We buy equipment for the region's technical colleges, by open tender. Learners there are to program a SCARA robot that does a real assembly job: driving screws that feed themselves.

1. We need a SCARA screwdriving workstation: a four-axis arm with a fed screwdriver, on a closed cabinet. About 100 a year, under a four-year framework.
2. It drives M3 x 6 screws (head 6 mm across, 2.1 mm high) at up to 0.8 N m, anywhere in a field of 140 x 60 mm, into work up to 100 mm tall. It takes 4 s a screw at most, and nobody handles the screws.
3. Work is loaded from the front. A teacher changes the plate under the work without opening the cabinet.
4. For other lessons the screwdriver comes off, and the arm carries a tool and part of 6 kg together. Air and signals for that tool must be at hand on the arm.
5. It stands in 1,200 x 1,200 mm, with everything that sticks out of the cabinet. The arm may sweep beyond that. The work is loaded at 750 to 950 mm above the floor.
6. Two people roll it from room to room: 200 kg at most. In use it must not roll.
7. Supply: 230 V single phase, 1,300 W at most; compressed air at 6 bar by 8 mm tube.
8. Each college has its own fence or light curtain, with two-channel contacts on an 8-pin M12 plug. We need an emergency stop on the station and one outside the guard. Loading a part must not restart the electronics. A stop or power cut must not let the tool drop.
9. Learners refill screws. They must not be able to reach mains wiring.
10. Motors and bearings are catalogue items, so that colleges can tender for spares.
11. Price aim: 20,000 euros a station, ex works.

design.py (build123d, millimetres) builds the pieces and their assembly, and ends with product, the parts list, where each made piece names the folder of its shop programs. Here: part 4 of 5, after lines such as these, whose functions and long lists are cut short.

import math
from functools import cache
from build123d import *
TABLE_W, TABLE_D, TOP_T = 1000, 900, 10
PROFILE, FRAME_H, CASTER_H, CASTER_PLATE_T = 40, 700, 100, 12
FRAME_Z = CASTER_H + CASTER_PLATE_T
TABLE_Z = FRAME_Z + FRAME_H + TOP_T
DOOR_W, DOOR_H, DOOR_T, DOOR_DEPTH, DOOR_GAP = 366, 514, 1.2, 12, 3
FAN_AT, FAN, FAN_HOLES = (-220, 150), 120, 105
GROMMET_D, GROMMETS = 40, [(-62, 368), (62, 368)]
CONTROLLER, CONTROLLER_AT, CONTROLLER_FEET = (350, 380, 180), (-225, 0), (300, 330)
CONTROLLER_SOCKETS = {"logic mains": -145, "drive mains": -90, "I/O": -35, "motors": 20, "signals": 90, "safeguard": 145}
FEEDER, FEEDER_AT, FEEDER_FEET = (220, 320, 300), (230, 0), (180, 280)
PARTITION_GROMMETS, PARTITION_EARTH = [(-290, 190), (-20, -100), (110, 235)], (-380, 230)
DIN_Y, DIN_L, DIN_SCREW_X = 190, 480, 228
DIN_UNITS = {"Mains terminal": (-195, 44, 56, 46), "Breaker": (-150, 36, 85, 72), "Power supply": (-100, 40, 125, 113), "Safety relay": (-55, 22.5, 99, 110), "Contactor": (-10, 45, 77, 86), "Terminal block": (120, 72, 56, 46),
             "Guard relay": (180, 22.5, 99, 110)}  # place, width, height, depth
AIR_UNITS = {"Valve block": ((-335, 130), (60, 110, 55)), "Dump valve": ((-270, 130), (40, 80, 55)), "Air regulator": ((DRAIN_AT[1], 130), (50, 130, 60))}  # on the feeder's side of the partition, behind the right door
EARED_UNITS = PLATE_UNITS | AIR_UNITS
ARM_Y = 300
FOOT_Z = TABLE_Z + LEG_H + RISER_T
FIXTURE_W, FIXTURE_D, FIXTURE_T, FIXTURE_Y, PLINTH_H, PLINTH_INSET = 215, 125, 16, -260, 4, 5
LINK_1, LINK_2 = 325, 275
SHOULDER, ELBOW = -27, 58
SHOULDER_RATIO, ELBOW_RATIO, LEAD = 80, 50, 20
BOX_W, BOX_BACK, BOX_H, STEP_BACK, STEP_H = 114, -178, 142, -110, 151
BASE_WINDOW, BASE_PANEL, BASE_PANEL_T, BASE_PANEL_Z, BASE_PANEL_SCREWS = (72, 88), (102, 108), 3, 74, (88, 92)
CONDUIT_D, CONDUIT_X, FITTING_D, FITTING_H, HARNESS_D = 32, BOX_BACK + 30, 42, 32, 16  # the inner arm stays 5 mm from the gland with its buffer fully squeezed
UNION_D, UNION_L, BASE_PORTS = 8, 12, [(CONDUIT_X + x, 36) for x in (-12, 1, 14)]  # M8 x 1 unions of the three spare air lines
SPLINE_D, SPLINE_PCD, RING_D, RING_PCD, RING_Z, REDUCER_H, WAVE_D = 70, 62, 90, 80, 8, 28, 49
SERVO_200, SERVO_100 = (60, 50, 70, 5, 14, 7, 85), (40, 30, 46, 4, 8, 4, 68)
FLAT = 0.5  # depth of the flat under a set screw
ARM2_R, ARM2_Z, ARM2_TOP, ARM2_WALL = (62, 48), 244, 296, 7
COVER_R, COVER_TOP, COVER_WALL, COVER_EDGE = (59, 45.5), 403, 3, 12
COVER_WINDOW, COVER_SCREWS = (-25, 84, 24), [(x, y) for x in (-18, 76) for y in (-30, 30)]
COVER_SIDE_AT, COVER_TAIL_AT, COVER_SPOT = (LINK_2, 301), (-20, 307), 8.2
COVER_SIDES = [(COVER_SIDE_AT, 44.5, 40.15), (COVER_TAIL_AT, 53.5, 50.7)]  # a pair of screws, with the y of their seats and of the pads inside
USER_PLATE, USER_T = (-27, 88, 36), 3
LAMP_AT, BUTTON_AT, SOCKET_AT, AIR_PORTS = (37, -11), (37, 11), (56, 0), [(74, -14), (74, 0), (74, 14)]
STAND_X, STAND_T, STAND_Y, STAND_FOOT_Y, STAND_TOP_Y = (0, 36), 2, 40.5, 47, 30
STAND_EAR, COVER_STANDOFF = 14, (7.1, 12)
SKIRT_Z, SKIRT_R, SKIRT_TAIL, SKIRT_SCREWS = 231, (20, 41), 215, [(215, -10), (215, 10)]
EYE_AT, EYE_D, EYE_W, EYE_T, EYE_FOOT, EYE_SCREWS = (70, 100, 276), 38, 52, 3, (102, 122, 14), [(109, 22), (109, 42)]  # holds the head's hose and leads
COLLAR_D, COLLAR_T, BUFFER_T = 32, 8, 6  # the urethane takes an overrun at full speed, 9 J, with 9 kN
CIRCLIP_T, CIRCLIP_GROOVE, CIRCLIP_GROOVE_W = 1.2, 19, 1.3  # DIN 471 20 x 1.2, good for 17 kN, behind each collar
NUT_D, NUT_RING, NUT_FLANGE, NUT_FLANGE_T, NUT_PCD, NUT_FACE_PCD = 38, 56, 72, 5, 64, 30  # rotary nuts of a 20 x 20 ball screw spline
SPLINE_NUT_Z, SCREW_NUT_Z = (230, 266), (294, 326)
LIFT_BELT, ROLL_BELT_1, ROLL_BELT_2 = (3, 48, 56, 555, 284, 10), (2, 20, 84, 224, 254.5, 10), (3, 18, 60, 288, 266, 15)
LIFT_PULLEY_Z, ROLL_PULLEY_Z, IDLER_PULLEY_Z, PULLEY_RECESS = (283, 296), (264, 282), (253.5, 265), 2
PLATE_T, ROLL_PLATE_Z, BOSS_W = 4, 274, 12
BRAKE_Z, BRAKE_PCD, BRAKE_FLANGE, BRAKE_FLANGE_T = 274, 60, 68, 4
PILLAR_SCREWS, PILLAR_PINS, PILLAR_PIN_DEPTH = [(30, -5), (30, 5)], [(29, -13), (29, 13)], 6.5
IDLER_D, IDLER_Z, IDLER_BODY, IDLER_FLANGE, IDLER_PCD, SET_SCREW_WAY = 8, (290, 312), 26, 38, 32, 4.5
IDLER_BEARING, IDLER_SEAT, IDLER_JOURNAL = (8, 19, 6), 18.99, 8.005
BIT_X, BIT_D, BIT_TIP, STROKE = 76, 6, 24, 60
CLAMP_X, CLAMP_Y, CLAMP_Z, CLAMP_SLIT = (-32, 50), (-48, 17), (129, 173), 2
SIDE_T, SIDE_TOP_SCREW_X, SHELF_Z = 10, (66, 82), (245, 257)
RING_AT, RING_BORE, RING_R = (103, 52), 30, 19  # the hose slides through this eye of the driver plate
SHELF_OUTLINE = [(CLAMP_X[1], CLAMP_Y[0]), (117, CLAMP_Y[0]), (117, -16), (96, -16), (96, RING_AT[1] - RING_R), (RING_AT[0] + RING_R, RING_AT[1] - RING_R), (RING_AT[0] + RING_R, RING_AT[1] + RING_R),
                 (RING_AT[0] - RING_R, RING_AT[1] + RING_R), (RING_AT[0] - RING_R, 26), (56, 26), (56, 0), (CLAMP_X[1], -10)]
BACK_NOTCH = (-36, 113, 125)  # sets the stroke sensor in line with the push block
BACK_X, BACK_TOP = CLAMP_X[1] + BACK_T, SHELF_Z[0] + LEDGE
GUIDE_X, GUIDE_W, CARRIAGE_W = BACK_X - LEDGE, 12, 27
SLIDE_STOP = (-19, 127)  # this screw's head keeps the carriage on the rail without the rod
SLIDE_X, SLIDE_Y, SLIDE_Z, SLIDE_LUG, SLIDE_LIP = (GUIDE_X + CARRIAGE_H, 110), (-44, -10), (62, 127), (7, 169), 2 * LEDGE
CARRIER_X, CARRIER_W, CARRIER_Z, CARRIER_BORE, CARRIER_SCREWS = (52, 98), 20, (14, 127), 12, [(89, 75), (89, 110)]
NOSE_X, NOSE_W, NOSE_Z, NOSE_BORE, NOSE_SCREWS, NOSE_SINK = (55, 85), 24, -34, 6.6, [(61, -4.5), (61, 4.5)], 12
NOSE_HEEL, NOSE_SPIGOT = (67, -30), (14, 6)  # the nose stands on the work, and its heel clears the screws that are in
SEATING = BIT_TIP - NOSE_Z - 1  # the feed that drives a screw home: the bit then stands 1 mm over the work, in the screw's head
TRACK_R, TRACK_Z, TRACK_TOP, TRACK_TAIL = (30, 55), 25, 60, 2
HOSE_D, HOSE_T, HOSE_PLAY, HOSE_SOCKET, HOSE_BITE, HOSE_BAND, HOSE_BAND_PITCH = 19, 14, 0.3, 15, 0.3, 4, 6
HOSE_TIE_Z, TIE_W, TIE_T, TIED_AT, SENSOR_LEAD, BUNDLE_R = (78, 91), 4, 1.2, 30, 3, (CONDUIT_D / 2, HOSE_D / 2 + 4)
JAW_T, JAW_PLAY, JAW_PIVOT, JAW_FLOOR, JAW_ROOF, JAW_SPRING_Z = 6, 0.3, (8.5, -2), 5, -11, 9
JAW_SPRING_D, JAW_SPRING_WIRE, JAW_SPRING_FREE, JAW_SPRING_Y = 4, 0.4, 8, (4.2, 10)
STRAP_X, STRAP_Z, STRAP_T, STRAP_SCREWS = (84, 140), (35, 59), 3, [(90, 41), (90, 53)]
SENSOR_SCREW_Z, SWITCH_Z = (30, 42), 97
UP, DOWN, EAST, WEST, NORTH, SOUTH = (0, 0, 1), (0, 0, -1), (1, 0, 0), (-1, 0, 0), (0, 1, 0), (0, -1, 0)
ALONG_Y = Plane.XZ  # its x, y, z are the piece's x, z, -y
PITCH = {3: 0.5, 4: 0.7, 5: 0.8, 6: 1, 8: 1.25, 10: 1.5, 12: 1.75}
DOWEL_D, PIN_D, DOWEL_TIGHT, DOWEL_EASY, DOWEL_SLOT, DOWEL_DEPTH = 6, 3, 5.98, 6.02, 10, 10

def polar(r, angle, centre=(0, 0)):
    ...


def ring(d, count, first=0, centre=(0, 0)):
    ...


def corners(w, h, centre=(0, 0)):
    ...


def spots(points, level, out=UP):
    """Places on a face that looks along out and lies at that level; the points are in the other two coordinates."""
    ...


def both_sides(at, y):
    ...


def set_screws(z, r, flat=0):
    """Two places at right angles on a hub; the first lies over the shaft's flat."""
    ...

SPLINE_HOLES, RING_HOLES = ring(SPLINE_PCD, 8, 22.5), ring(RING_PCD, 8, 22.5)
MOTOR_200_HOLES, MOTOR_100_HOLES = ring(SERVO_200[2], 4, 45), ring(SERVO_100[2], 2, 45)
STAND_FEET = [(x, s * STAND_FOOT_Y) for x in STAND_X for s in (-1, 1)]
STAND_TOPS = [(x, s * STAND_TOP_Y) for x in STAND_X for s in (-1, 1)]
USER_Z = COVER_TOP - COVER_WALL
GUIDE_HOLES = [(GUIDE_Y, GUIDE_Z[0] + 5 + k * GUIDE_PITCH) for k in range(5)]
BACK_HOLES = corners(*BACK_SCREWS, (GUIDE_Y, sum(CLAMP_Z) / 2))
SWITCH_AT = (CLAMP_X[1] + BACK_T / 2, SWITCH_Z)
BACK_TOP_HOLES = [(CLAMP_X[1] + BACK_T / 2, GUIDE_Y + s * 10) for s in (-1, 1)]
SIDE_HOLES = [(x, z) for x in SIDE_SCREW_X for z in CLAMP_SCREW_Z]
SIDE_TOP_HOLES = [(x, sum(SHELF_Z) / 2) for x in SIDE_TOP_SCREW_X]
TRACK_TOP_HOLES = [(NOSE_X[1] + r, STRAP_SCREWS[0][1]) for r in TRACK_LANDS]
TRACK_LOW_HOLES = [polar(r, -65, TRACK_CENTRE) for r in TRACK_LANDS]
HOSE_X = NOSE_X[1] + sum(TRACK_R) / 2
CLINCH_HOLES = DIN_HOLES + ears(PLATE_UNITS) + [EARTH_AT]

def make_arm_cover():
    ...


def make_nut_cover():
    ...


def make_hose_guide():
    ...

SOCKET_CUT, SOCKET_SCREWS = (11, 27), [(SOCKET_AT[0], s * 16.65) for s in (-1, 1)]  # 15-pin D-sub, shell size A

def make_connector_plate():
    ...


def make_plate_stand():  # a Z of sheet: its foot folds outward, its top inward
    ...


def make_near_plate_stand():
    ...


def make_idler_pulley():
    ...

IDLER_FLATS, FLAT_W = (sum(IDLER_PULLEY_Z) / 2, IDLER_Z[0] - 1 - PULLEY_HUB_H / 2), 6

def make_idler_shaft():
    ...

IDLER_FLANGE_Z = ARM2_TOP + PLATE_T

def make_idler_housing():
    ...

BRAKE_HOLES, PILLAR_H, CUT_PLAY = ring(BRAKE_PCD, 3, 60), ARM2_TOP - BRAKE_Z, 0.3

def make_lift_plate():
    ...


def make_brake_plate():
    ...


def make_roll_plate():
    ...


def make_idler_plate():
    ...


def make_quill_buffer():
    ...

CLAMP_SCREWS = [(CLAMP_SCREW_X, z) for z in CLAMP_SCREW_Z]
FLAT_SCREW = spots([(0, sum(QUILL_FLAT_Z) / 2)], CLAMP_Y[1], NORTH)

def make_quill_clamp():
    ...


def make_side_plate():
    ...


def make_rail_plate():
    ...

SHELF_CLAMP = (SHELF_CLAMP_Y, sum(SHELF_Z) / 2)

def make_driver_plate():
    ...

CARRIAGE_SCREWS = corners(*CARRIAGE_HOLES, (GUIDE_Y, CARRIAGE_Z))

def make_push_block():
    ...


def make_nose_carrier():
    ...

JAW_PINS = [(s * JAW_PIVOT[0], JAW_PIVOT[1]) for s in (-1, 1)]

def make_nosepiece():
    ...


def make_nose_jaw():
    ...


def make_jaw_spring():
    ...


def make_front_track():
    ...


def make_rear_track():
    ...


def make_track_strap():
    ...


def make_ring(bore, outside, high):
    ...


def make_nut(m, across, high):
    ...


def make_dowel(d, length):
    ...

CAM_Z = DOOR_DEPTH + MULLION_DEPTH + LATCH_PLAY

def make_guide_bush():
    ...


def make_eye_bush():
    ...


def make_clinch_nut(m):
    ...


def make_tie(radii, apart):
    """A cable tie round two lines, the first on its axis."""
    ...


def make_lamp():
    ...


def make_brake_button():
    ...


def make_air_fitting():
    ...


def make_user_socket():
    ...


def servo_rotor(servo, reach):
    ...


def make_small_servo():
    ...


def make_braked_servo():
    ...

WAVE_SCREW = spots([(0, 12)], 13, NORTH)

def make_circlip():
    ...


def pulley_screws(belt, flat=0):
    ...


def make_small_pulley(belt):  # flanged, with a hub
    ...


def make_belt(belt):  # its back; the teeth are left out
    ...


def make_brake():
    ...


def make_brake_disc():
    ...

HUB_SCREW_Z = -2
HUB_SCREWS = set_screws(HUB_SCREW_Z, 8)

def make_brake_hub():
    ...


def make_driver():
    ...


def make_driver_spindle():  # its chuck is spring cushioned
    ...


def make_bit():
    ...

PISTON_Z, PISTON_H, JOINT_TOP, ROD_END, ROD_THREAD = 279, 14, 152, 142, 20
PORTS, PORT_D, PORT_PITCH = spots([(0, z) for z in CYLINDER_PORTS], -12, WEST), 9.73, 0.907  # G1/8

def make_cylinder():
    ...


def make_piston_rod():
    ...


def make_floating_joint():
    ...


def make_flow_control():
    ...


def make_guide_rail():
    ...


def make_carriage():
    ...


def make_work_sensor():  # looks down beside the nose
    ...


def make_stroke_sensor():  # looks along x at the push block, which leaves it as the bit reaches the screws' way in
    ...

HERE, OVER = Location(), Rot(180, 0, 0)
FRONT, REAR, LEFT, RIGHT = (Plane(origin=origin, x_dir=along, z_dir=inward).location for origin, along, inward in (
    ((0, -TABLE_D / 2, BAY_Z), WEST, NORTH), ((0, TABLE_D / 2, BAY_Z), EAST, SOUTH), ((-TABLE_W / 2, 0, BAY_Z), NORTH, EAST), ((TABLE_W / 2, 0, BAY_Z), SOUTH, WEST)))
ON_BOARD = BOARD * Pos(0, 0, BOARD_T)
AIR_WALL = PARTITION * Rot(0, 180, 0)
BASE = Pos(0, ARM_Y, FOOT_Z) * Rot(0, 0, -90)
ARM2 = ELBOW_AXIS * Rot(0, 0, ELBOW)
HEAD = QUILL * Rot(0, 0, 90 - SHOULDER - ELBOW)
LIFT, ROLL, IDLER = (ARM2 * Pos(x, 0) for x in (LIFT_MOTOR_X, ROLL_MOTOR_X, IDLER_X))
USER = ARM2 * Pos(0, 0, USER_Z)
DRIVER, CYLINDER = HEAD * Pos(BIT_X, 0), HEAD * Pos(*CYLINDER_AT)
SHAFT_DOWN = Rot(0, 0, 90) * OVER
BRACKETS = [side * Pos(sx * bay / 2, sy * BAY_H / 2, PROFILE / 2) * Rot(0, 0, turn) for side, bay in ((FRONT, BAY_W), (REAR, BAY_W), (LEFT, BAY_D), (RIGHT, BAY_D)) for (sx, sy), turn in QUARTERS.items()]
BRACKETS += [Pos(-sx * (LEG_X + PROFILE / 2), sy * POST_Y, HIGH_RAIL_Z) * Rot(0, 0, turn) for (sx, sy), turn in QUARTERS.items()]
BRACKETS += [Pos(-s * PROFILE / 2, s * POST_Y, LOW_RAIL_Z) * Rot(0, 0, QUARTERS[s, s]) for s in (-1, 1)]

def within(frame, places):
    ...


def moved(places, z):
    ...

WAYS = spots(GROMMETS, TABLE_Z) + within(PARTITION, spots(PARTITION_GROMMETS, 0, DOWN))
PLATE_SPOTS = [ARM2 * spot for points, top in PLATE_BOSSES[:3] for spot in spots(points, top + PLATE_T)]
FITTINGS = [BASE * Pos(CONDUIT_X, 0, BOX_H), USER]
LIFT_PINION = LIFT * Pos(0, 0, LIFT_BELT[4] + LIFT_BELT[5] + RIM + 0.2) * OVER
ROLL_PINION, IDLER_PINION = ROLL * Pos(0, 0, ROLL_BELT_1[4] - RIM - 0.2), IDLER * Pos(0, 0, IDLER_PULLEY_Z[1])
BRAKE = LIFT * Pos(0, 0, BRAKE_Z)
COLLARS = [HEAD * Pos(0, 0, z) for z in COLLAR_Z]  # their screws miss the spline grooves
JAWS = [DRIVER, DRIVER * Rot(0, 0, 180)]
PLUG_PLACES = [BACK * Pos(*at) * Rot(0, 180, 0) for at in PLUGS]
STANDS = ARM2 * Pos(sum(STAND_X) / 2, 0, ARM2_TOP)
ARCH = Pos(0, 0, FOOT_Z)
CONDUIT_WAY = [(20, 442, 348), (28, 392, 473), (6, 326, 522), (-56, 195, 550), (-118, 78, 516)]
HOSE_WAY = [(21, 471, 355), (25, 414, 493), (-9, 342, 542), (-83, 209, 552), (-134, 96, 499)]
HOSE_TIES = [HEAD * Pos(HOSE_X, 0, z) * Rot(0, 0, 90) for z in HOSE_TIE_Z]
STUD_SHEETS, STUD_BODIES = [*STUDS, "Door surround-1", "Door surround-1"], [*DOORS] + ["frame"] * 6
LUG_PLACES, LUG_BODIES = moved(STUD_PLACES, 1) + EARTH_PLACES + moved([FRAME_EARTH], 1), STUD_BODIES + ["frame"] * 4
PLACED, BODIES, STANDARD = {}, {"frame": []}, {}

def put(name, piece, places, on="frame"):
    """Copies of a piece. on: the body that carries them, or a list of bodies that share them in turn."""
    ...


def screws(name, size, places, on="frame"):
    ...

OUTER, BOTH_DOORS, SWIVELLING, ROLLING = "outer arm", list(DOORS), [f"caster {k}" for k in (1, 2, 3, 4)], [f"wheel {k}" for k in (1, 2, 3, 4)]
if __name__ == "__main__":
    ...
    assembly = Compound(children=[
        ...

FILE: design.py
        *put("Quill buffer", make_quill_buffer(), [COLLARS[0] * Pos(0, 0, COLLAR_T), COLLARS[1] * Pos(0, 0, -BUFFER_T)], "quill"),  # Quill buffer
        *put("Circlip", make_circlip(), [COLLARS[0] * Pos(0, 0, -CIRCLIP_T), COLLARS[1] * Pos(0, 0, COLLAR_T)], "quill"),  # Circlip
        *put("Lift plate", make_lift_plate(), LIFT * Pos(0, 0, ARM2_TOP), OUTER),  # Lift plate
        *put("Lift motor", make_small_servo(), LIFT * Pos(0, 0, ARM2_TOP + PLATE_T) * SHAFT_DOWN, OUTER),  # Lift motor
        *put("Lift motor rotor", servo_rotor(SERVO_100, 40), LIFT * Pos(0, 0, ARM2_TOP + PLATE_T) * SHAFT_DOWN, "lift rotor"),  # Lift motor rotor
        *put("Lift motor pulley", make_small_pulley(LIFT_BELT), LIFT_PINION, "lift rotor"),  # Lift motor pulley
        *put("Lift belt", make_belt(LIFT_BELT), LIFT, OUTER),  # Lift belt
        *put("Brake", make_brake(), BRAKE, OUTER),  # Brake
        *put("Brake disc", make_brake_disc(), BRAKE, "lift rotor"),  # Brake disc
        *put("Brake hub", make_brake_hub(), BRAKE, "lift rotor"),  # Brake hub
        *screws("Hub screw with thread lock", "ISO4026 M4x4", within(BRAKE, set_screws(HUB_SCREW_Z, 8, FLAT)), "lift rotor"),  # Hub screw with thread lock
        *put("Brake plate", make_brake_plate(), BRAKE, OUTER),  # Brake plate
        *put("Brake dowel", make_dowel(PIN_D, 10), within(BRAKE, spots(PILLAR_PINS, PILLAR_H - PILLAR_PIN_DEPTH)), OUTER),  # Brake dowel
        *screws("Brake post screw with thread lock", "ISO4762 M4x12", within(LIFT, spots(PILLAR_SCREWS, ARM2_TOP + PLATE_T)), OUTER),  # Brake post screw with thread lock
        *screws("Brake screw with thread lock", "ISO4762 M4x10", within(BRAKE, spots(BRAKE_HOLES, -BRAKE_FLANGE_T, DOWN)), OUTER),  # Brake screw with thread lock
        *put("Roll plate", make_roll_plate(), ROLL * Pos(0, 0, ROLL_PLATE_Z), OUTER),  # Roll plate
        *put("Roll motor", make_braked_servo(), ROLL * Pos(0, 0, ROLL_PLATE_Z + PLATE_T) * SHAFT_DOWN, OUTER),  # Roll motor
        *put("Roll motor rotor", servo_rotor(SERVO_100, 25), ROLL * Pos(0, 0, ROLL_PLATE_Z + PLATE_T) * SHAFT_DOWN, "roll rotor"),  # Roll motor rotor
        *put("Roll motor pulley", make_small_pulley(ROLL_BELT_1), ROLL_PINION, "roll rotor"),  # Roll motor pulley
        *screws("Small motor screw with thread lock", "ISO4762 M4x8", [at * spot for at, z in ((LIFT, ARM2_TOP), (ROLL, ROLL_PLATE_Z)) for spot in spots(MOTOR_100_HOLES, z + PLATE_T + SERVO_100[5])], OUTER),  # Small motor screw with thread lock
        *put("First roll belt", make_belt(ROLL_BELT_1), ROLL, OUTER),  # First roll belt
        *put("Second roll belt", make_belt(ROLL_BELT_2), IDLER, OUTER),  # Second roll belt
        *put("Idler plate", make_idler_plate(), IDLER * Pos(0, 0, ARM2_TOP), OUTER),  # Idler plate
        *put("Idler housing", make_idler_housing(), IDLER, OUTER),  # Idler housing
        *screws("Idler housing screw", "ISO4762 M3x8", within(IDLER, spots(ring(IDLER_PCD, 3, 90), IDLER_FLANGE_Z + 4)), OUTER),  # Idler housing screw
        *put("Idler bearing outer ring", make_ring(11.6, *IDLER_BEARING[1:]), [IDLER * Pos(0, 0, z) for z in (IDLER_Z[0], IDLER_Z[1] - IDLER_BEARING[2])], OUTER),  # Idler bearing outer ring
        *put("Idler bearing inner ring", make_ring(IDLER_D, 11.5, IDLER_BEARING[2]), [IDLER * Pos(0, 0, z) for z in (IDLER_Z[0], IDLER_Z[1] - IDLER_BEARING[2])], "idler"),  # Idler bearing inner ring
        *put("Idler shaft", make_idler_shaft(), IDLER, "idler"),  # Idler shaft
        *put("Idler shim", make_ring(8.1, 11, 1), IDLER * Pos(0, 0, IDLER_Z[0] - 1), "idler"),  # Idler shim
        *put("Idler pinion", make_small_pulley(ROLL_BELT_2), IDLER_PINION, "idler"),  # Idler pinion
        *put("Idler pulley", make_idler_pulley(), IDLER * Pos(0, 0, IDLER_PULLEY_Z[0]), "idler"),  # Idler pulley
        *screws("Idler pulley screw with thread lock", "ISO4026 M4x10", within(IDLER, set_screws(IDLER_FLATS[0], IDLER_D / 2 + 10, FLAT)), "idler"),  # Idler pulley screw with thread lock
        *screws("Pinion screw with thread lock", "ISO4026 M4x4", [at * spot for at, belt in ((LIFT_PINION, LIFT_BELT), (ROLL_PINION, ROLL_BELT_1), (IDLER_PINION, ROLL_BELT_2)) for spot in pulley_screws(belt, FLAT)], ["lift rotor", "roll rotor", "idler"]),  # Pinion screw with thread lock
        *put("Plate washer", make_ring(4.3, 9, 0.8), PLATE_SPOTS, OUTER),  # Plate washer
        *screws("Plate screw", "ISO4762 M4x12", moved(PLATE_SPOTS, 0.8), OUTER),  # Plate screw
        *put("Plate stand", make_plate_stand(), STANDS, OUTER),  # Plate stand
        *put("Near plate stand", make_near_plate_stand(), STANDS, OUTER),  # Near plate stand
        *put("Cover standoff", make_ring(4, *COVER_STANDOFF), within(ARM2, both_sides(COVER_TAIL_AT, STAND_Y - STAND_T)), OUTER),  # Cover standoff
        *screws("Stand screw with thread lock", "ISO4762 M4x8", within(ARM2, spots(STAND_FEET, ARM2_TOP + STAND_T)), OUTER),  # Stand screw with thread lock
        *put("Clinch nut M3", make_clinch_nut(3), within(USER, spots(STAND_TOPS, -USER_T - STAND_T, DOWN)), OUTER),  # Clinch nut M3
        *put("Connector plate", make_connector_plate(), USER * Pos(0, 0, -USER_T), OUTER),  # Connector plate
        *screws("Connector plate screw", "ISO10642 M3x8", within(USER, spots(STAND_TOPS, 0)), OUTER),  # Connector plate screw
        *put("Lamp", make_lamp(), USER * Pos(*LAMP_AT), OUTER),  # Lamp
        *put("Brake button", make_brake_button(), USER * Pos(*BUTTON_AT), OUTER),  # Brake button
        *put("Air fitting", make_air_fitting(), within(USER, spots(AIR_PORTS, 0)) + within(BASE, spots(BASE_PORTS, BOX_H)), [OUTER, "frame"]),  # Air fitting
        *put("User socket", make_user_socket(), USER * Pos(*SOCKET_AT), OUTER),  # User socket
        *screws("Socket screw", "ISO7380 M3x6", within(USER, spots(SOCKET_SCREWS, 1)), OUTER),  # Socket screw
        *put("Arm cover", make_arm_cover(), ARM2, OUTER),  # Arm cover
        *screws("Cover top screw", "ISO7380 M3x6", within(ARM2, spots(COVER_SCREWS, COVER_TOP)), OUTER),  # Cover top screw
        *screws("Cover side screw", "ISO7380 M4x10", [ARM2 * spot for at, seat, _ in COVER_SIDES for spot in both_sides(at, seat)], OUTER),  # Cover side screw
        *put("Nut cover", make_nut_cover(), ARM2, OUTER),  # Nut cover
        *screws("Nut cover screw", "ISO4762 M3x12", within(ARM2, spots(SKIRT_SCREWS, SKIRT_Z + 7, DOWN)), OUTER),  # Nut cover screw
        *put("Hose guide", make_hose_guide(), ARM2, OUTER),  # Hose guide
        *put("Guide bush", make_guide_bush(), ARM2 * spots([EYE_AT[1:]], EYE_AT[0] + EYE_T, EAST)[0], OUTER),  # Guide bush
        *screws("Hose guide screw with thread lock", "ISO7380 M4x10", within(ARM2, spots(EYE_SCREWS, ARM2_Z - EYE_T, DOWN)), OUTER),  # Hose guide screw with thread lock
        *put("Quill clamp", make_quill_clamp(), HEAD, "quill"),  # Quill clamp
        *screws("Clamp screw", "ISO4762 M5x20", within(HEAD, spots(CLAMP_SCREWS, CLAMP_Y[1] - 5.5, NORTH)), "quill"),  # Clamp screw
        *screws("Flat screw with thread lock", "ISO4026 M5x8", within(HEAD, FLAT_SCREW), "quill"),  # Flat screw with thread lock
        *put("Side plate", make_side_plate(), HEAD, "quill"),  # Side plate
        *screws("Side plate screw", "ISO4762 M5x16", within(HEAD, spots(SIDE_HOLES, CLAMP_Y[0] - SIDE_T + 5.5, SOUTH)), "quill"),  # Side plate screw
        *put("Rail plate", make_rail_plate(), HEAD, "quill"),  # Rail plate
        *screws("Rail plate screw", "ISO10642 M4x16", within(HEAD, spots(BACK_HOLES, BACK_X, EAST)), "quill"),  # Rail plate screw
        *put("Driver plate", make_driver_plate(), HEAD, "quill"),  # Driver plate
        *put("Eye bush", make_eye_bush(), HEAD * Pos(*RING_AT, SHELF_Z[1]), "quill"),  # Eye bush
        *screws("Driver plate screw", "ISO4762 M4x20", within(HEAD, spots(BACK_TOP_HOLES, SHELF_Z[1])), "quill"),  # Driver plate screw
        *screws("Side top screw", "ISO4762 M4x16", within(HEAD, spots(SIDE_TOP_HOLES, CLAMP_Y[0] - SIDE_T + 4.5, SOUTH)), "quill"),  # Side top screw
        *put("Driver", make_driver(), DRIVER, "quill"),  # Driver
        *screws("Driver clamp screw", "ISO4762 M4x30", within(HEAD, spots([SHELF_CLAMP], SHELF_OUTLINE[4][0], EAST)), "quill"),  # Driver clamp screw
        *put("Driver spindle", make_driver_spindle(), DRIVER, "bit"),  # Driver spindle
        *put("Bit", make_bit(), DRIVER, "bit"),  # Bit
        *put("Cylinder", make_cylinder(), CYLINDER, "quill"),  # Cylinder
        *put("Flow control", make_flow_control(), [CYLINDER * port * Rot(0, 0, 180) for port in PORTS], "quill"),  # Flow control
        *put("Piston rod", make_piston_rod(), CYLINDER, "nose"),  # Piston rod
        *put("Floating joint", make_floating_joint(), CYLINDER * Pos(0, 0, SLIDE_Z[1]), "nose"),  # Floating joint
        *put("Rod lock nut", make_nut(8, 13, 4), CYLINDER * Pos(0, 0, JOINT_TOP), "nose"),  # Rod lock nut
        *screws("Slide stop screw with thread lock", "ISO4762 M4x8", within(HEAD, spots([SLIDE_STOP], BACK_X, EAST)), "quill"),  # Slide stop screw with thread lock
        *put("Guide rail", make_guide_rail(), HEAD, "quill"),  # Guide rail
        *screws("Guide rail screw", "ISO4762 M3x12", within(HEAD, spots(GUIDE_HOLES, GUIDE_X + 4.5, EAST)), "quill"),  # Guide rail screw
        *put("Carriage", make_carriage(), HEAD, "nose"),  # Carriage
        *put("Push block", make_push_block(), HEAD, "nose"),  # Push block
        *screws("Carriage screw", "ISO4762 M3x10", within(HEAD, spots(CARRIAGE_SCREWS, SLIDE_X[0] + SLIDE_LUG[0], EAST)), "nose"),  # Carriage screw
        *put("Nose carrier", make_nose_carrier(), HEAD, "nose"),  # Nose carrier
        *screws("Carrier screw", "ISO4762 M4x30", within(HEAD, spots(CARRIER_SCREWS, SLIDE_Y[0] + 14, SOUTH)), "nose"),  # Carrier screw
        *put("Nosepiece", make_nosepiece(), HEAD, "nose"),  # Nosepiece
        *screws("Nose screw", "ISO4762 M4x40", within(HEAD, spots(NOSE_SCREWS, NOSE_HEEL[1] + NOSE_SINK, DOWN)), "nose"),  # Nose screw
        *put("Nose jaw", make_nose_jaw(), JAWS, ["rear jaw", "front jaw"]),  # Nose jaw
        *put("Jaw pin", make_dowel(PIN_D, 16), within(HEAD, spots(JAW_PINS, NOSE_X[1] - 16.5, EAST)), "nose"),  # Jaw pin
        *put("Jaw spring", make_jaw_spring(), [jaw * spots([(0, JAW_SPRING_Z)], JAW_SPRING_Y[0], NORTH)[0] for jaw in JAWS], "nose"),  # Jaw spring
        *put("Front track", make_front_track(), HEAD, "nose"),  # Front track
        *put("Rear track", make_rear_track(), HEAD, "nose"),  # Rear track
        *put("Track strap", make_track_strap(), HEAD * ALONG_Y.offset(CARRIER_W / 2).location, "nose"),  # Track strap
        *screws("Track screw", "ISO4762 M3x20", within(HEAD, spots(TRACK_LOW_HOLES, -CARRIER_W / 2, SOUTH) + spots(TRACK_TOP_HOLES, -CARRIER_W / 2 - STRAP_T, SOUTH)), "nose"),  # Track screw
        *screws("Strap screw with thread lock", "ISO4762 M4x12", within(HEAD, spots(STRAP_SCREWS, -CARRIER_W / 2 - STRAP_T, SOUTH)), "nose"),  # Strap screw with thread lock
        *put("Hose tie", make_tie((HOSE_D / 2, SENSOR_LEAD / 2), (HOSE_D + SENSOR_LEAD) / 2), HOSE_TIES, "nose"),  # Hose tie
        *put("Work sensor", make_work_sensor(), HEAD, "nose"),  # Work sensor
        *screws("Sensor screw", "ISO4762 M3x16", within(HEAD, spots([(0, z) for z in SENSOR_SCREW_Z], CARRIER_X[0] - 10, WEST)), "nose"),  # Sensor screw
        *put("Stroke sensor", make_stroke_sensor(), HEAD, "quill"),  # Stroke sensor
        *screws("Stroke sensor screw", "ISO4762 M3x12", within(HEAD, spots([SWITCH_AT], BACK_NOTCH[0] - 7, SOUTH)), "quill"),  # Stroke sensor screw
    ])

    # ============================================================ the product
    def each(*names):
        return [f"{name}-{k + 1}" for name in names for k in range(len(PLACED[name]))]

    def some(name, *numbers):
        return [f"{name}-{k}" for k in numbers]

    def point(frame, *p):
        return [round(v, 3) for v in (frame * Pos(*p)).position]

    def way(frame, *d):
        return [round(v, 6) for v in (frame * Pos(*d)).position - frame.position]

    def made(material, finish, *names):
        return {name: {"folder": name.lower().replace(" ", "_"), "material": material, "finish": finish} for name in names}

    def bought(what, finish, material, grams, threads=()):
        return {"bought": what, "finish": finish, "material": material, "grams": grams, **({"threads": list(threads)} if threads else {})}

    def female(places, m, depth, pitch=None):
        return [{"male": False, "d": m, "pitch": pitch or PITCH[m], "from": point(at, 0, 0, 0), "to": point(at, 0, 0, -depth)} for at in places]

    def male(d, pitch, z0, z1):
        return [{"male": True, "d": d, "pitch": pitch, "from": [0, 0, z0], "to": [0, 0, z1]}]

    def through(m, high, pitch=None):
        return female([Pos(0, 0, high)], m, high, pitch)

    def hinge(name, on, moves, frame, at=(0, 0, 0), axis=UP, **more):
        return {"name": name, "type": "hinge", "on": on, "moves": moves, "at": point(frame, *at), "axis": way(frame, *axis), **more}

    def step(copies, frame=HERE, side=UP, travel=60):
        return {"put": copies if isinstance(copies, list) else [copies if copies[0] == "@" else f"{copies}-1"], "from": way(frame, *side), "travel": travel}

    def driven(name, *numbers, sign=1, travel=None, via=()):
        """Steps that bring screws, nuts, washers and pins in along their own axes; via: their way on, out of the cabinet."""
        lots = {}
        for k in numbers or range(1, len(PLACED[name]) + 1):
            lots.setdefault(tuple(v + 0.0 for v in way(PLACED[name][k - 1], 0, 0, sign)), []).append(f"{name}-{k}")
        length = travel or (float(STANDARD[name]["bought"].rpartition("x")[2]) + 6 if name in STANDARD else 20)
        return [{"put": copies, **({"path": [[length * v for v in side], *map(list, via)]} if via else {"from": list(side), "travel": length})} for side, copies in lots.items()]

    def group(name, *steps):
        return {"group": name, "steps": [one for item in steps for one in (item if isinstance(item, list) else [item])]}

    def first(*copies):
        return {"put": [copy if copy[-1].isdigit() and "-" in copy[-4:] else f"{copy}-1" for copy in copies]}

    def earthed(*numbers):
        """Steps that weld on earth studs and fit their washers, lugs and nuts."""
        return [one for name in ("Earth stud", "Earth lock washer", "Earth lug", "Earth nut") for one in driven(name, *numbers, travel=12)]

    def with_nuts(name, k, along, reach):
        """A profile with the nuts that are slid into its slots."""
        place = PLACED[name][k - 1]
        inside = lambda at: all(abs(v) < r for v, r in zip((place.inverse() * at * Pos(0, 0, -6)).position - Vector(0, 0, FRAME_H / 2 * (along == UP)), reach))
        nuts = [f"{nut}-{j + 1}" for nut in ("Slot nut M8", "Slot nut M5", "Slot nut M4") for j, at in enumerate(PLACED[nut]) if inside(at)]
        return group(f"{name} {k}", first(f"{name}-{k}"), step(nuts, place, along, 2 * max(reach) + 20))

    def brackets(*numbers):
        return [step([f"Corner bracket-{k}"], BRACKETS[k - 1], (0.7071, 0.7071, 0), 20) for k in numbers]

    def bay_screws(*numbers):
        """Steps that drive these of the eight frame screws of each side."""
        return [driven("Frame screw", *(8 * k + n for n in numbers), travel=55, via=[way(side, 0, 0, -60)]) for k, side in enumerate((FRONT, REAR, LEFT, RIGHT))]

    def course(legs):
        """Body, place and direction at each point of some legs: (body, frame, points)."""
        path = [(body, Vector(point(frame, *p))) for body, frame, points in legs for p in points]
        runs = [(b - a).normalized() for (_, a), (_, b) in zip(path, path[1:])]
        ways = [runs[0], *((a + b).normalized() for a, b in zip(runs, runs[1:])), runs[-1]]
        return [(body, at, along) for (body, at), along in zip(path, ways)]

    def lead(d, finish, *legs):
        return {"d": d, "finish": finish, "through": [[body, list(at), [round(v, 3) for v in along]] for body, at, along in course(legs)]}

    def over(x, y):
        """Joint values that bring the bit over a hole of the fixture, with the head turned as drawn."""
        u, v = ARM_Y - FIXTURE_Y - y, x - BIT_X
        elbow = math.acos((u * u + v * v - LINK_1 ** 2 - LINK_2 ** 2) / (2 * LINK_1 * LINK_2))
        shoulder = math.degrees(math.atan2(v, u) - math.atan2(LINK_2 * math.sin(elbow), LINK_1 + LINK_2 * math.cos(elbow))) - SHOULDER
        elbow = math.degrees(elbow) - ELBOW
        return {"shoulder": round(shoulder, 2), "elbow": round(elbow, 2), "roll": round(-shoulder - elbow, 2)}

    ALU, STEEL, WHITE, GREY, BLACK, IVORY = "aluminium 6061-T6", "steel", "#eeeeea paint", "#c9cdc8 paint", "#18181a paint", "#cfcdc0 paint"
    SERVO_LARGE = "AC servo motor 200 W 0.64 N m 5000 rpm, 60 mm flange, keyed shaft with lip seal, with 17 bit absolute encoder"
    SERVO_ROLL = "AC servo motor 100 W 0.32 N m 5000 rpm, 40 mm flange, shaft with a flat, with 24 V 0.32 N m spring-applied brake and 17 bit absolute encoder"
    SERVO_LIFT = "AC servo motor 100 W 0.32 N m 5000 rpm, 40 mm flange, long shaft with a flat, with 17 bit absolute encoder"
    GEAR = {name: f"strain wave reducer size 20, {ratio}:1, hat type with crossed roller bearing" for name, ratio in (("Shoulder", SHOULDER_RATIO), ("Elbow", ELBOW_RATIO))}
    BALL_SCREW, BRAKE_UNIT = "ball screw spline 20 x 20, hollow, with two rotary nuts", "spring-applied brake 24 V 6 W 0.5 N m"
    CASTER, DOOR_HINGE, LATCH = "levelling caster, 63 mm wheel, M12 stem, 250 kg", "butt hinge 50 x 50", "flush quarter-turn latch with detent and key lock"
    OPERATOR_UNIT = "operator box 24 V with two-channel emergency stop, start and reset buttons and 5 m lead"
    SCREWDRIVER, AIR_CYLINDER, GUIDE = "electric screwdriver 24 V 60 W 0.8 N m 1000 rpm, brushless motor with encoder, cushioned chuck and magnetised bit", "air cylinder ISO 6432, 20 mm bore, 60 mm stroke, 4 bar", "miniature profile rail size 12 with carriage"
    pulley_name = lambda belt: f"flanged timing pulley {belt[1]} teeth, GT{belt[0]} {belt[0]} mm pitch, 8 mm bore"
    belt_name = lambda belt: f"timing belt GT{belt[0]} {belt[0]} mm pitch, {belt[3]} long, {belt[5]} wide"

    # The feed hose slides through an eye on the head and one on the outer arm. A loop of 570 mm between them gives lift and roll the 480 they need, and one of 450 the elbow its 360.
    # From there it is tied to the conduit, high over the inner arm, and drops behind the base, outside the shoulder's sweep
    HOSE = [("nose", HEAD, [(HOSE_X, 0, TRACK_TOP), (HOSE_X, 0, HOSE_TIE_Z[1] + 4), (126, 6, 135)]),
            ("quill", HEAD, [(116, 32, 190), (*RING_AT, SHELF_Z[0] - 6), (*RING_AT, SHELF_Z[1] + 10), (96, 52, 330), (86, 64, 400), (82, 118, 440)]),
            (OUTER, HEAD, [(90, 168, 396), (100, 176, 335), (96, 174, 270), (50, 176, 250)]),
            (OUTER, ARM2, [(EYE_AT[0] + 45, EYE_AT[1] + 6, EYE_AT[2] - 6), *((EYE_AT[0] + s * 14, *EYE_AT[1:]) for s in (1, -1))]),
            ("inner arm", ARCH, [(-75, 85, 276), (-115, 150, 288), (-145, 172, 345), (-155, 115, 392), (-153, 72, 440), *HOSE_WAY[:0:-1]]),
            ("frame", ARCH, [HOSE_WAY[0], (12, 492, 250), (20, 502, 165), (56, 504, 70), (66, 488, -20), (63, 422, -68)]),
            ("frame", WAYS[1], [(0, 8, 48), (0, 0, 12), (0, 0, -20), (0, 0, -60)])]

    def on_hose(d, angle, start):
        """The legs of a lead that is tied to the hose from one of its points on, at its angle round it."""
        side, legs = Vector(polar(1, angle)), []
        for body, at, along in course(HOSE):
            side = (side - along * side.dot(along)).normalized()
            legs.append((body, HERE, [tuple(at + side * (HOSE_D + d) / 2)]))
        return legs[start:]

    def past_partition(grommet, k, sign=1):
        """The leg of a lead in the k-th place of one of the partition's grommets: toward the electrics, or away from them."""
        return "frame", WAYS[2 + grommet], [(*polar(10, 51 * k), sign * 28 - 4), (*polar(10, 51 * k), -sign * 28 - 4)]

    def terminal(name, side, dx=0):
        x, _, h, _ = DIN_UNITS[name]
        return x + dx, DIN_Y + side * h / 2, 28

    def port(name, side, dx=0):
        (x, y), (_, h, _) = EARED_UNITS[name]
        return x + dx, y + side * h / 2, 28

    def jumper(d, finish, a, b, bow):
        """A wire between two terminals of the electrical plate; both look the same way."""
        y = max(a[1], b[1]) + bow if bow > 0 else min(a[1], b[1]) + bow
        return lead(d, finish, ("frame", ON_BOARD, [a, (a[0], y - bow / 2, a[2]), ((a[0] + b[0]) / 2, y, a[2] + 4), (b[0], y - bow / 2, b[2]), b]))

    def shifted(p, dy, dz=0):
        return p[0], p[1] + dy, p[2] + dz

    def to_lug(k):
        """The last leg of an earth wire, into the barrel of a lug."""
        return LUG_BODIES[k - 1], LUG_PLACES[k - 1], [(0, -40, 10), (0, -16, 2.5)]

    def earth_wire(way, k, *legs):
        """From one of the mains terminal's earth ways, along the top of the electrical plate or down its front edge, to a lug."""
        start = terminal("Mains terminal", 1, 4 * way - 20)
        return lead(3, EARTH, ("frame", ON_BOARD, [start, shifted(start, 25)]), *(("frame", *leg[-2:]) for leg in legs), to_lug(k))

    def to_rear(way):
        return ON_BOARD, [(-170, 316 - 4 * way, 18), (0, 316 - 4 * way, 18), (250, 306 - 4 * way, 24)]

    def socket(name):
        return [(CONTROLLER_AT[0] + CONTROLLER_SOCKETS[name], CONTROLLER[1] / 2 + reach, FRAME_Z + 125) for reach in (70, 25)]

    def to_base(plug, dx, name):
        x, y = GROMMETS[0]
        return [("frame", PLUG_PLACES[plug], [(0, -26, 23), (0, -50, 23)]), ("frame", HERE, [(x + dx + 14, 484, TABLE_Z + 100), (x + dx, 412, TABLE_Z + 58), (x + dx, y, TABLE_Z + 5), (x + dx, y, TABLE_Z - 70), (socket(name)[0][0], 340, 340), *socket(name)])]

    def to_face(name, dx=0, dy=0):
        """The last leg of a lead, into the front of a unit on the rail."""
        x, _, _, depth = DIN_UNITS[name]
        return "frame", ON_BOARD, [(x + dx, DIN_Y + dy, depth + 70), (x + dx, DIN_Y + dy, depth)]

    def from_relay(name, d, dx, level, end):
        """A lead from a relay's lower terminals, under the rail, to a terminal that looks up or down."""
        start = terminal(name, -1, dx)
        turn, run = math.copysign(18, level - end[1]), math.copysign(30, end[0] - start[0])
        return lead(d, WIRE, ("frame", ON_BOARD, [start, shifted(start, -10, 4), (start[0] + run, level, 62), (end[0] - run, level, 62), shifted(end, turn, 4), end]))

    def from_air_unit(d, finish, name, dx, k, end):
        """A lead from the top of a valve or of the regulator, through the k-th place of the partition's front grommet."""
        start, (x, y) = port(name, 1, dx), PARTITION_GROMMETS[2]
        return lead(d, finish, ("frame", AIR_WALL, [start, shifted(start, 18), (start[0] + 20, y + 9 - 3 * k, 36), (-x - 35, y + 9 - 3 * k, 48)]), past_partition(2, k), end)

    def at_valves(dy):
        """The leg of a tube from the rear of the feeder's bay into a port of the valve block."""
        (x, y), (_, _, depth) = AIR_UNITS["Valve block"]
        return [(x + 170, y + dy, depth + 45), (x + 35, y + dy, depth + 48), (x, y + dy, depth + 20), (x, y + dy, depth)]

    def service_loop(y):
        """Under the shoulder motor and up into its plug: the slack lets the base panel come 130 mm out for a change of cell."""
        return [(-118, y, 28), (-75, y, 16), (-20, y, 13), (12, y, 24), (2, y, 44), (-26, y, 50), (-35, y, 66), (-35, y, 83)]

    RUBBER, WIRE, EARTH, TUBE = "#26292d rubber", "grey plastic", "#7fae2e plastic", "#1c1c1e plastic"
    AIR = "#3f7fc4 plastic"
    PAIR = ((-2, "#6b3a22 plastic"), (2, "#2a4f9a plastic"))  # 24 V and 0 V
    arch = [("frame", FITTINGS[0], [(0, 0, FITTING_H), (0, 0, FITTING_H + 40)]), ("frame", ARCH, CONDUIT_WAY[:1]), ("inner arm", ARCH, CONDUIT_WAY[1:]), (OUTER, USER, [(0, 0, FITTING_H + 14), (0, 0, FITTING_H)])]
    OUT_REAR, fan_out = (0, TABLE_D + 100, 0), (0, 0, USER_Z - 26)
    feeder_top, feeder_side, fan_in, pins = FRAME_Z + FEEDER[2], FEEDER_AT[0] - FEEDER[0] / 2, (CONDUIT_X + 8, 0, 96), BOX_BACK - BASE_PANEL_T + 14
    BOARD_NUTS = range(2, len(CLINCH_HOLES) + 2)
    PARTITION_NUTS = [1, *range(BOARD_NUTS.stop, len(PLACED["Clinch nut M4"]) + 1)]
    landed = TABLE_Z + FIXTURE_T - FOOT_Z - NOSE_Z  # the lift at which the nose stands on the fixture, with the screw's tip in its hole

    def drive_screw(turns):
        """The nose lands, and the valve vents the cylinder: the nose stays on the work while the quill pushes the screw through the jaws and drives it."""
        return [{"move": {"lift": landed}, "seconds": 0.4}, {"move": {"lift": landed - SEATING, "feed": SEATING, "bit": 720 * turns}, "seconds": 0.7}, {"move": {"lift": 0, "feed": 0}, "seconds": 0.4}]

    product = {
        "name": "SCARA screwdriving workstation",
        "yearly": 100,
        "pieces": {
            **made("aluminium 6063-T6", "aluminium", "Corner post", "Long rail", "Side rail", "Cross rail", "Floor rail"),
            **made(ALU, "#d5d8d4 paint", "Table top"),
            **made(ALU, "aluminium", "Riser leg", "Riser web", "Riser top", "Fixture plate", "Reducer seat", "Nut housing", "Idler housing", "Lift pulley", "Roll pulley", "Idler pulley", "Brake plate"),
            **made("steel DC01", GREY, "Door surround", "Rear panel", "Left panel", "Right panel", "Mullion", "Door"),
            **made("galvanised steel DX51D", "zinc steel", "Floor sheet", "Electrical plate", "Partition"),
            **made("mild steel S235", IVORY, "Caster plate"),
            **made("mild steel S235", "zinc steel", "Lift plate", "Roll plate", "Idler plate"),
            **made("steel DC01", "zinc steel", "Plate stand", "Near plate stand"),
            **made("mild steel S235", "#5c5836 paint", "Track strap"),
            **made("steel DC01", WHITE, "Base panel", "Hose guide"),
            **made("aluminium 5052-H32", WHITE, "Shoulder cap", "Connector plate"),
            **made("aluminium A356", WHITE, "Base", "Inner arm", "Outer arm"),  # the foundry hardens them to T6 before they are milled, which no step lists
            **made("ABS", "#eeeeea plastic", "Arm cover"),
            **made("PA12", WHITE, "Nut cover"),
            **made("steel C45", STEEL, "Idler shaft"),
            **made("stainless steel 303", "stainless steel", "Stop collar"),
            **made("rubber", "#dedbcf rubber", "Quill buffer", "Stop buffer", "Elbow stop buffer"),  # cast urethane sheet, 95 Shore A
            **made(ALU, "#141416 anodised", "Quill clamp", "Side plate", "Rail plate", "Driver plate", "Push block", "Nose carrier"),
            **made("alloy steel 42CrMo4", "blackened steel", "Nosepiece", "Front track", "Rear track"),
            **made("tool steel O1", STEEL, "Nose jaw"),
            **made("spring steel", STEEL, "Jaw spring"),
            **made("FR4", "green", "Battery board"),
            **STANDARD,
            **{name: {**STANDARD[name], "finish": "zinc steel"} for name in ("Hinge screw with thread lock", "Door screw with thread lock", "Top screw", "Top edge screw", "Fixture screw")},
            "Hinge nut": {"bought": "ISO4032 M5"}, "Door nut": {"bought": "ISO4032 M5"}, "Rod lock nut": {"bought": "ISO4035 M8"},
            "Circlip": {**bought("circlip DIN 471 20 x 1.2", STEEL, "spring steel", 1.3), "flexible": True},
            "Riser washer": bought("large washer DIN 440 R 9, 28 x 3", "zinc steel", STEEL, 13), "Foot washer": {"bought": "ISO7089 M8"}, "Plate washer": {"bought": "ISO7089 M4"},
            "Dowel": {"bought": "ISO2338 6x16"}, "Jaw pin": {"bought": "ISO2338 3x16"}, "Brake dowel": {"bought": "ISO2338 3x10"}, "Diamond pin": bought("diamond locating pin 6 m6 x 16, hardened and ground", STEEL, STEEL, 3),
            "Standoff": {"bought": "STANDOFF M3x8"}, "Cover standoff": {"bought": "STANDOFF M4x12"}, "Spline O-ring": {"bought": "ORING 53x1"}, "Motor O-ring": {"bought": "ORING 50x1"}, "Flexspline O-ring": {"bought": "ORING 54x1.5"},
            "Idler bearing outer ring": {"bought": "BEARING 698"}, "Idler bearing inner ring": {"bought": "BEARING 698"},
            "Idler shim": bought("shim ring 8 x 11 x 1", STEEL, STEEL, 0.4),
            "Corner bracket": bought("cast corner bracket 40 x 40 x 28 for 8 mm slots", "aluminium", "aluminium", 38),
            "Slot nut M8": bought("slot nut M8 with spring ball, for 8 mm slots", "zinc steel", STEEL, 11, female([Pos(0, 0, -4)], 8, 7)),
            "Slot nut M5": bought("slot nut M5 with spring ball, for 8 mm slots", "zinc steel", STEEL, 14, female([Pos(0, 0, -1)], 5, 9)),
            "Slot nut M4": bought("slot nut M4 with spring ball, for 8 mm slots", "zinc steel", STEEL, 14, female([Pos(0, 0, -1)], 4, 9)),
            "Clinch nut M3": {"bought": "CLINCH M3"}, "Clinch nut M4": {"bought": "CLINCH M4"}, "Earth nut": {"bought": "ISO4032 M4"},
            "Earth stud": bought("capacitor-discharge weld stud ISO 13918 PT M4 x 8", STEEL, STEEL, 1, male(4, 0.7, 1, 8)),
            "Grommet": bought("rubber grommet for a 40 mm hole", "black rubber", "rubber", 5),
            "Guide bush": bought("rubber grommet for a 38 mm hole", "black rubber", "rubber", 3),
            "Eye bush": bought("nylon snap bush for a 30 mm hole", "black plastic", "PA6", 2),
            "Earth lock washer": bought("serrated lock washer DIN 6798 A 4.3", "zinc steel", STEEL, 0.2), "Earth lug": bought("crimp ring lug M4 for the earth wire", "tin", "copper", 1),
            "Frame earth washer": bought("toothed contact washer 4.3 x 16, for earthing anodised profiles", "zinc steel", STEEL, 2),
            "Conduit tie": bought("white cable tie 4 mm", "white plastic", "PA6", 1), "Harness tie": bought("cable tie 4 mm", "black plastic", "PA6", 1), "Hose tie": bought("short cable tie 4 mm", "black plastic", "PA6", 0.5),
            "Caster stem": bought(CASTER, IVORY, STEEL, 200, male(12, 1.75, CASTER_H, FRAME_Z)),
            "Caster body": bought(CASTER, IVORY, "aluminium", 600),
            "Caster thumb wheel": bought(CASTER, "#8a3520 plastic", "PA6", 25),
            "Caster foot": bought(CASTER, "black rubber", STEEL, 150),
            "Caster wheel": bought(CASTER, "#242424 plastic", "PA6", 95),
            "Fixed hinge leaf": bought(DOOR_HINGE, BLACK, "zinc", 42), "Door hinge leaf": bought(DOOR_HINGE, BLACK, "zinc", 36),
            "Latch body": bought(LATCH, "#85898a paint", "zinc", 75, male(20, 1.5, DOOR_T, CAM_Z - 0.1)),
            "Latch lever": bought(LATCH, "#9a9e9f paint", "zinc", 22, female([Pos(0, 0, CAM_Z + 2.9)], 4, 8.9)),
            "Latch lock": bought(LATCH, "chrome", "zinc", 2),
            "Latch cam": bought("latch cam 42 mm", "zinc steel", STEEL, 18),
            "Latch nut": bought("lock nut M20 x 1.5", "zinc steel", STEEL, 9, through(20, 4, 1.5)),
            "Robot controller": bought("four-axis servo controller 230 V 1100 W with separate logic supply, stop input, two-channel safeguard input with safe torque off, two brake outputs and 24 V I/O", "#d8d8d2 paint", STEEL, 7500, female(spots(corners(*CONTROLLER_FEET), 0, DOWN), 5, 12)),
            "Screw feeder": bought("blow feeder for M3 screws 230 V 40 W, with passage sensor", "#3c5a80 paint", STEEL, 12000, female(spots(corners(*FEEDER_FEET), 0, DOWN), 5, 12)),
            "DIN rail": bought("top-hat rail EN 60715 35 x 7.5 x 480", "zinc steel", STEEL, 170),
            "Mains terminal": bought("terminal block for live, neutral and ten earth wires, 230 V 24 A, rail clip", "#7fae2e plastic", "PA6", 90),
            "Breaker": bought("two-pole circuit breaker 230 V 10 A, rail clip", "white plastic", "PA6", 230),
            "Power supply": bought("power supply 230 V to 24 V 5 A, rail clip", "grey plastic", "PC", 600),
            **{name: bought("two-channel safety relay 24 V with monitored reset, instant contacts and contacts delayed 0.5 s, rail clip", "yellow plastic", "PA6", 190) for name in ("Safety relay", "Guard relay")},
            "Contactor": bought("contactor 230 V 9 A with 24 V coil and mirror contact, rail clip", "dark grey plastic", "PA6", 320),
            "Terminal block": bought("terminal block, 12 ways, 230 V 24 A, rail clip", "grey plastic", "PA6", 110),
            "Mains filter": bought("mains filter 230 V 10 A", "zinc steel", STEEL, 350),
            "Driver controller": bought("screwdriver controller 230 V 100 W, torque and angle, with safe torque off", BLACK, STEEL, 1100),
            "Valve block": bought("solenoid valve block 24 V 2 W: 5/3 with open centre for the cylinder, 3/2 for the blow air, with silencers", "aluminium", "aluminium", 450),
            "Dump valve": bought("3/2 solenoid dump valve 24 V 2 W with soft start and silencer, vents without power", "aluminium", "aluminium", 300),
            "Air regulator": bought("filter regulator 4 bar with automatic drain and pressure switch", "grey plastic", "aluminium", 380),
            "Fan": bought("fan 120 mm 24 V 4 W", "black plastic", "PBT-GF30", 160, female(spots(corners(FAN_HOLES, FAN_HOLES), 0, DOWN), 4, 10)),
            "Stop button": bought("emergency stop button 22 mm, two break contacts 24 V", "red plastic", "PA6", 55, male(22, 1.5, 0, -40)),
            "Main switch": bought("two-pole main switch 230 V 16 A with padlock handle and earth terminal, 22 mm", "red plastic", "PA6", 120, male(22, 1.5, 0, -50)),
            "Box magnet": {"bought": "MAGNET 20x5"}, "Operator box": bought(OPERATOR_UNIT, "yellow plastic", "PC", 380), "Outer stop button": bought(OPERATOR_UNIT, "red plastic", "PA6", 55),
            "Start button": bought(OPERATOR_UNIT, "green plastic", "PA6", 35), "Reset button": bought(OPERATOR_UNIT, "blue plastic", "PA6", 35),
            "Guard socket": bought("panel socket M12, 8 pins, 24 V 2 A, M16 x 1.5", "nickel", "brass", 20, male(16, 1.5, 0, -14)),
            "Button nut": bought("lock ring M22 x 1.5", "black plastic", "PA6", 2, through(22, 6, 1.5)),
            "Cable gland": bought("cable gland M16 x 1.5 with strain relief", "black plastic", "PA6", 8, male(16, 1.5, 0, -8)),
            **{name: bought("bulkhead push-in fitting 8 mm, M16 x 1.5", "nickel", "brass", 30, male(16, 1.5, 0, -20)) for name in ("Air inlet", "Drain outlet")},
            "Inlet nut": bought("lock nut M16 x 1.5", "nickel", "brass", 5, through(16, 4, 1.5)),
            "Base plug": bought("keyed circular power connector 250 V 13 A, 22 mm shell, flange socket with angled plug", "#303234 plastic", "aluminium", 70),
            "Signal plug": bought("keyed circular signal connector, 37 pins, 24 mm shell, flange socket with angled plug", "#303234 plastic", "aluminium", 75),
            "Conduit fitting": bought("swivel conduit gland M32 x 1.5 with cable clamp", "#26292d plastic", "PA6", 30, male(CONDUIT_D, 1.5, 0, -14)),
            "Conduit nut": bought("lock ring M32 x 1.5", "black plastic", "PA6", 3, through(CONDUIT_D, 5, 1.5)),
            "Lamp": bought("indicator lamp 24 V 0.5 W, M12 x 1", "#d98a2b plastic", "PC", 8, male(12, 1, 0, -20)),
            "Brake button": bought("push button 24 V, M12 x 1", "dark grey plastic", "PA6", 8, male(12, 1, 0, -20)),
            "Air fitting": bought("bulkhead push-in union for 4 mm tube, M8 x 1", "#4a4a48 plastic", "brass", 6, male(UNION_D, 1, 0, -UNION_L)),
            "User socket": bought("D-sub socket, 15 pins", "#4a4a48 plastic", STEEL, 9),
            "Shoulder motor": bought(SERVO_LARGE, BLACK, "aluminium", 640), "Shoulder motor rotor": bought(SERVO_LARGE, STEEL, STEEL, 230),
            "Elbow motor": bought(SERVO_LARGE, BLACK, "aluminium", 640), "Elbow motor rotor": bought(SERVO_LARGE, STEEL, STEEL, 230),
            "Lift motor": bought(SERVO_LIFT, BLACK, "aluminium", 340), "Lift motor rotor": bought(SERVO_LIFT, STEEL, STEEL, 100),
            "Roll motor": bought(SERVO_ROLL, BLACK, "aluminium", 540), "Roll motor rotor": bought(SERVO_ROLL, STEEL, STEEL, 95),
            **{f"{name} circular spline": bought(what, STEEL, STEEL, 340, female(spots(SPLINE_HOLES, 0, DOWN), 4, 12)) for name, what in GEAR.items()},
            **{f"{name} flexspline": bought(what, "blackened steel", STEEL, 400, female(spots(RING_HOLES, REDUCER_H), 4, 13)) for name, what in GEAR.items()},
            **{f"{name} wave generator": bought(what, STEEL, STEEL, 120, female(WAVE_SCREW, 4, 6)) for name, what in GEAR.items()},
            "Quill": bought(BALL_SCREW, STEEL, STEEL, 450),
            "Spline nut": bought(BALL_SCREW, STEEL, STEEL, 280, female(spots(ring(NUT_FACE_PCD, 6), SPLINE_NUT_Z[1]), 3, 8)),
            "Screw nut": bought(BALL_SCREW, STEEL, STEEL, 270, female(spots(ring(NUT_FACE_PCD, 6), SCREW_NUT_Z[0], DOWN), 3, 8)),
            "Spline nut bearing": bought(BALL_SCREW, STEEL, STEEL, 230), "Screw nut bearing": bought(BALL_SCREW, STEEL, STEEL, 240),
            **{name: bought(pulley_name(belt), "aluminium", "aluminium", grams, female(pulley_screws(belt), 4, 4)) for name, belt, grams in (("Lift motor pulley", LIFT_BELT, 50), ("Roll motor pulley", ROLL_BELT_1, 6), ("Idler pinion", ROLL_BELT_2, 10))},
            **{name: bought(belt_name(belt), "black rubber", "rubber", grams) for name, belt, grams in (("Lift belt", LIFT_BELT, 14), ("First roll belt", ROLL_BELT_1, 3), ("Second roll belt", ROLL_BELT_2, 11))},
            "Brake": bought(BRAKE_UNIT, "zinc steel", STEEL, 230), "Brake disc": bought(BRAKE_UNIT, "dark grey plastic", "phenolic laminate", 5),
            "Brake hub": bought("square brake hub 12 mm, 8 mm bore", STEEL, STEEL, 13, female(HUB_SCREWS, 4, 4)),
            "Driver": bought(SCREWDRIVER, "#2c2d30 plastic", "PA6-GF30", 480), "Driver spindle": bought(SCREWDRIVER, STEEL, STEEL, 170), "Bit": bought(SCREWDRIVER, STEEL, STEEL, 48),
            "Cylinder": bought(AIR_CYLINDER, "stainless steel", "stainless steel", 150, male(22, 1.5, SHELF_Z[1], 241) + female(PORTS, PORT_D, 7, PORT_PITCH)),
            "Piston rod": bought(AIR_CYLINDER, "chrome", STEEL, 65, male(8, 1.25, ROD_END + ROD_THREAD, ROD_END)),
            "Flow control": bought("flow control elbow G1/8 for 4 mm tube", "nickel", "brass", 14, male(PORT_D, PORT_PITCH, 0, -5.5)),
            "Floating joint": bought("floating joint M8, its stud set with thread lock", "blackened steel", STEEL, 40, male(8, 1.25, 0, -11) + female([Pos(0, 0, JOINT_TOP - SLIDE_Z[1])], 8, 11)),
            "Guide rail": bought(GUIDE, STEEL, STEEL, 70), "Carriage": bought(GUIDE, STEEL, STEEL, 34, female(spots(CARRIAGE_SCREWS, SLIDE_X[0], EAST), 3, 4.5)),
            "Work sensor": bought("diffuse photoelectric sensor 24 V, 50 mm range", "nickel", "zinc", 20), "Stroke sensor": bought("convergent photoelectric sensor 24 V, 2 to 25 mm range", "#35597f plastic", "PBT-GF30", 4),
        },
        "bodies": BODIES,
        "joins": [
            *([grommet, sheet, "press"] for grommet, sheet in zip(each("Grommet"), ["Table top-1"] * 2 + ["Partition-1"] * len(PARTITION_GROMMETS))),  # these and the two bushes snap in behind a second lip
            *([pin, f"{seat}-1", "press"] for pin, seat in zip(each("Dowel", "Diamond pin"), ["Table top"] * 4 + ["Riser web"] * 2 + ["Riser top"] * 2)),
            *([f"Jaw pin-{k}", "Nosepiece-1", "press"] for k in (1, 2)), *([pin, "Brake plate-1", "press"] for pin in each("Brake dowel")),
            *([f"Standoff-{k}", "Base panel-1", "press"] for k in (1, 2, 3, 4)),  # standoffs and clinch nuts are self-clinching: the sheet flows into a groove under their teeth
            *([nut, "Partition-1", "press"] for nut in some("Clinch nut M4", *PARTITION_NUTS)), *([nut, "Electrical plate-1", "press"] for nut in some("Clinch nut M4", *BOARD_NUTS)),
            *([piece, stand, "press"] for piece, stand in zip(each("Clinch nut M3", "Cover standoff"), ["Near plate stand-1", "Plate stand-1"] * 3)),
            *([sheet, stud, "weld"] for stud, sheet in zip(each("Earth stud"), STUD_SHEETS)),
            *([f"Quill buffer-{k}", f"Stop collar-{k}", "glue"] for k in (1, 2)), ["Stop buffer-1", "Base-1", "glue"], ["Elbow stop buffer-1", "Inner arm-1", "glue"],
            *([clip, "Quill-1", "clamp"] for clip in each("Circlip")),
            *([f"Idler bearing outer ring-{k}", "Idler housing-1", "press"] for k in (1, 2)),
            *([f"Idler bearing inner ring-{k}", "Idler shaft-1", "press"] for k in (1, 2)),
            *([unit, "DIN rail-1", "clamp"] for unit in each(*DIN_UNITS)),
            *([magnet, other, how] for magnet in each("Box magnet") for other, how in (("Operator box-1", "glue"), ("Rear panel-1", "magnet"))),
            ["Guide bush-1", "Hose guide-1", "press"], ["Eye bush-1", "Driver plate-1", "press"], ["Quill clamp-1", "Quill-1", "clamp"], ["Driver plate-1", "Driver-1", "clamp"],
        ],
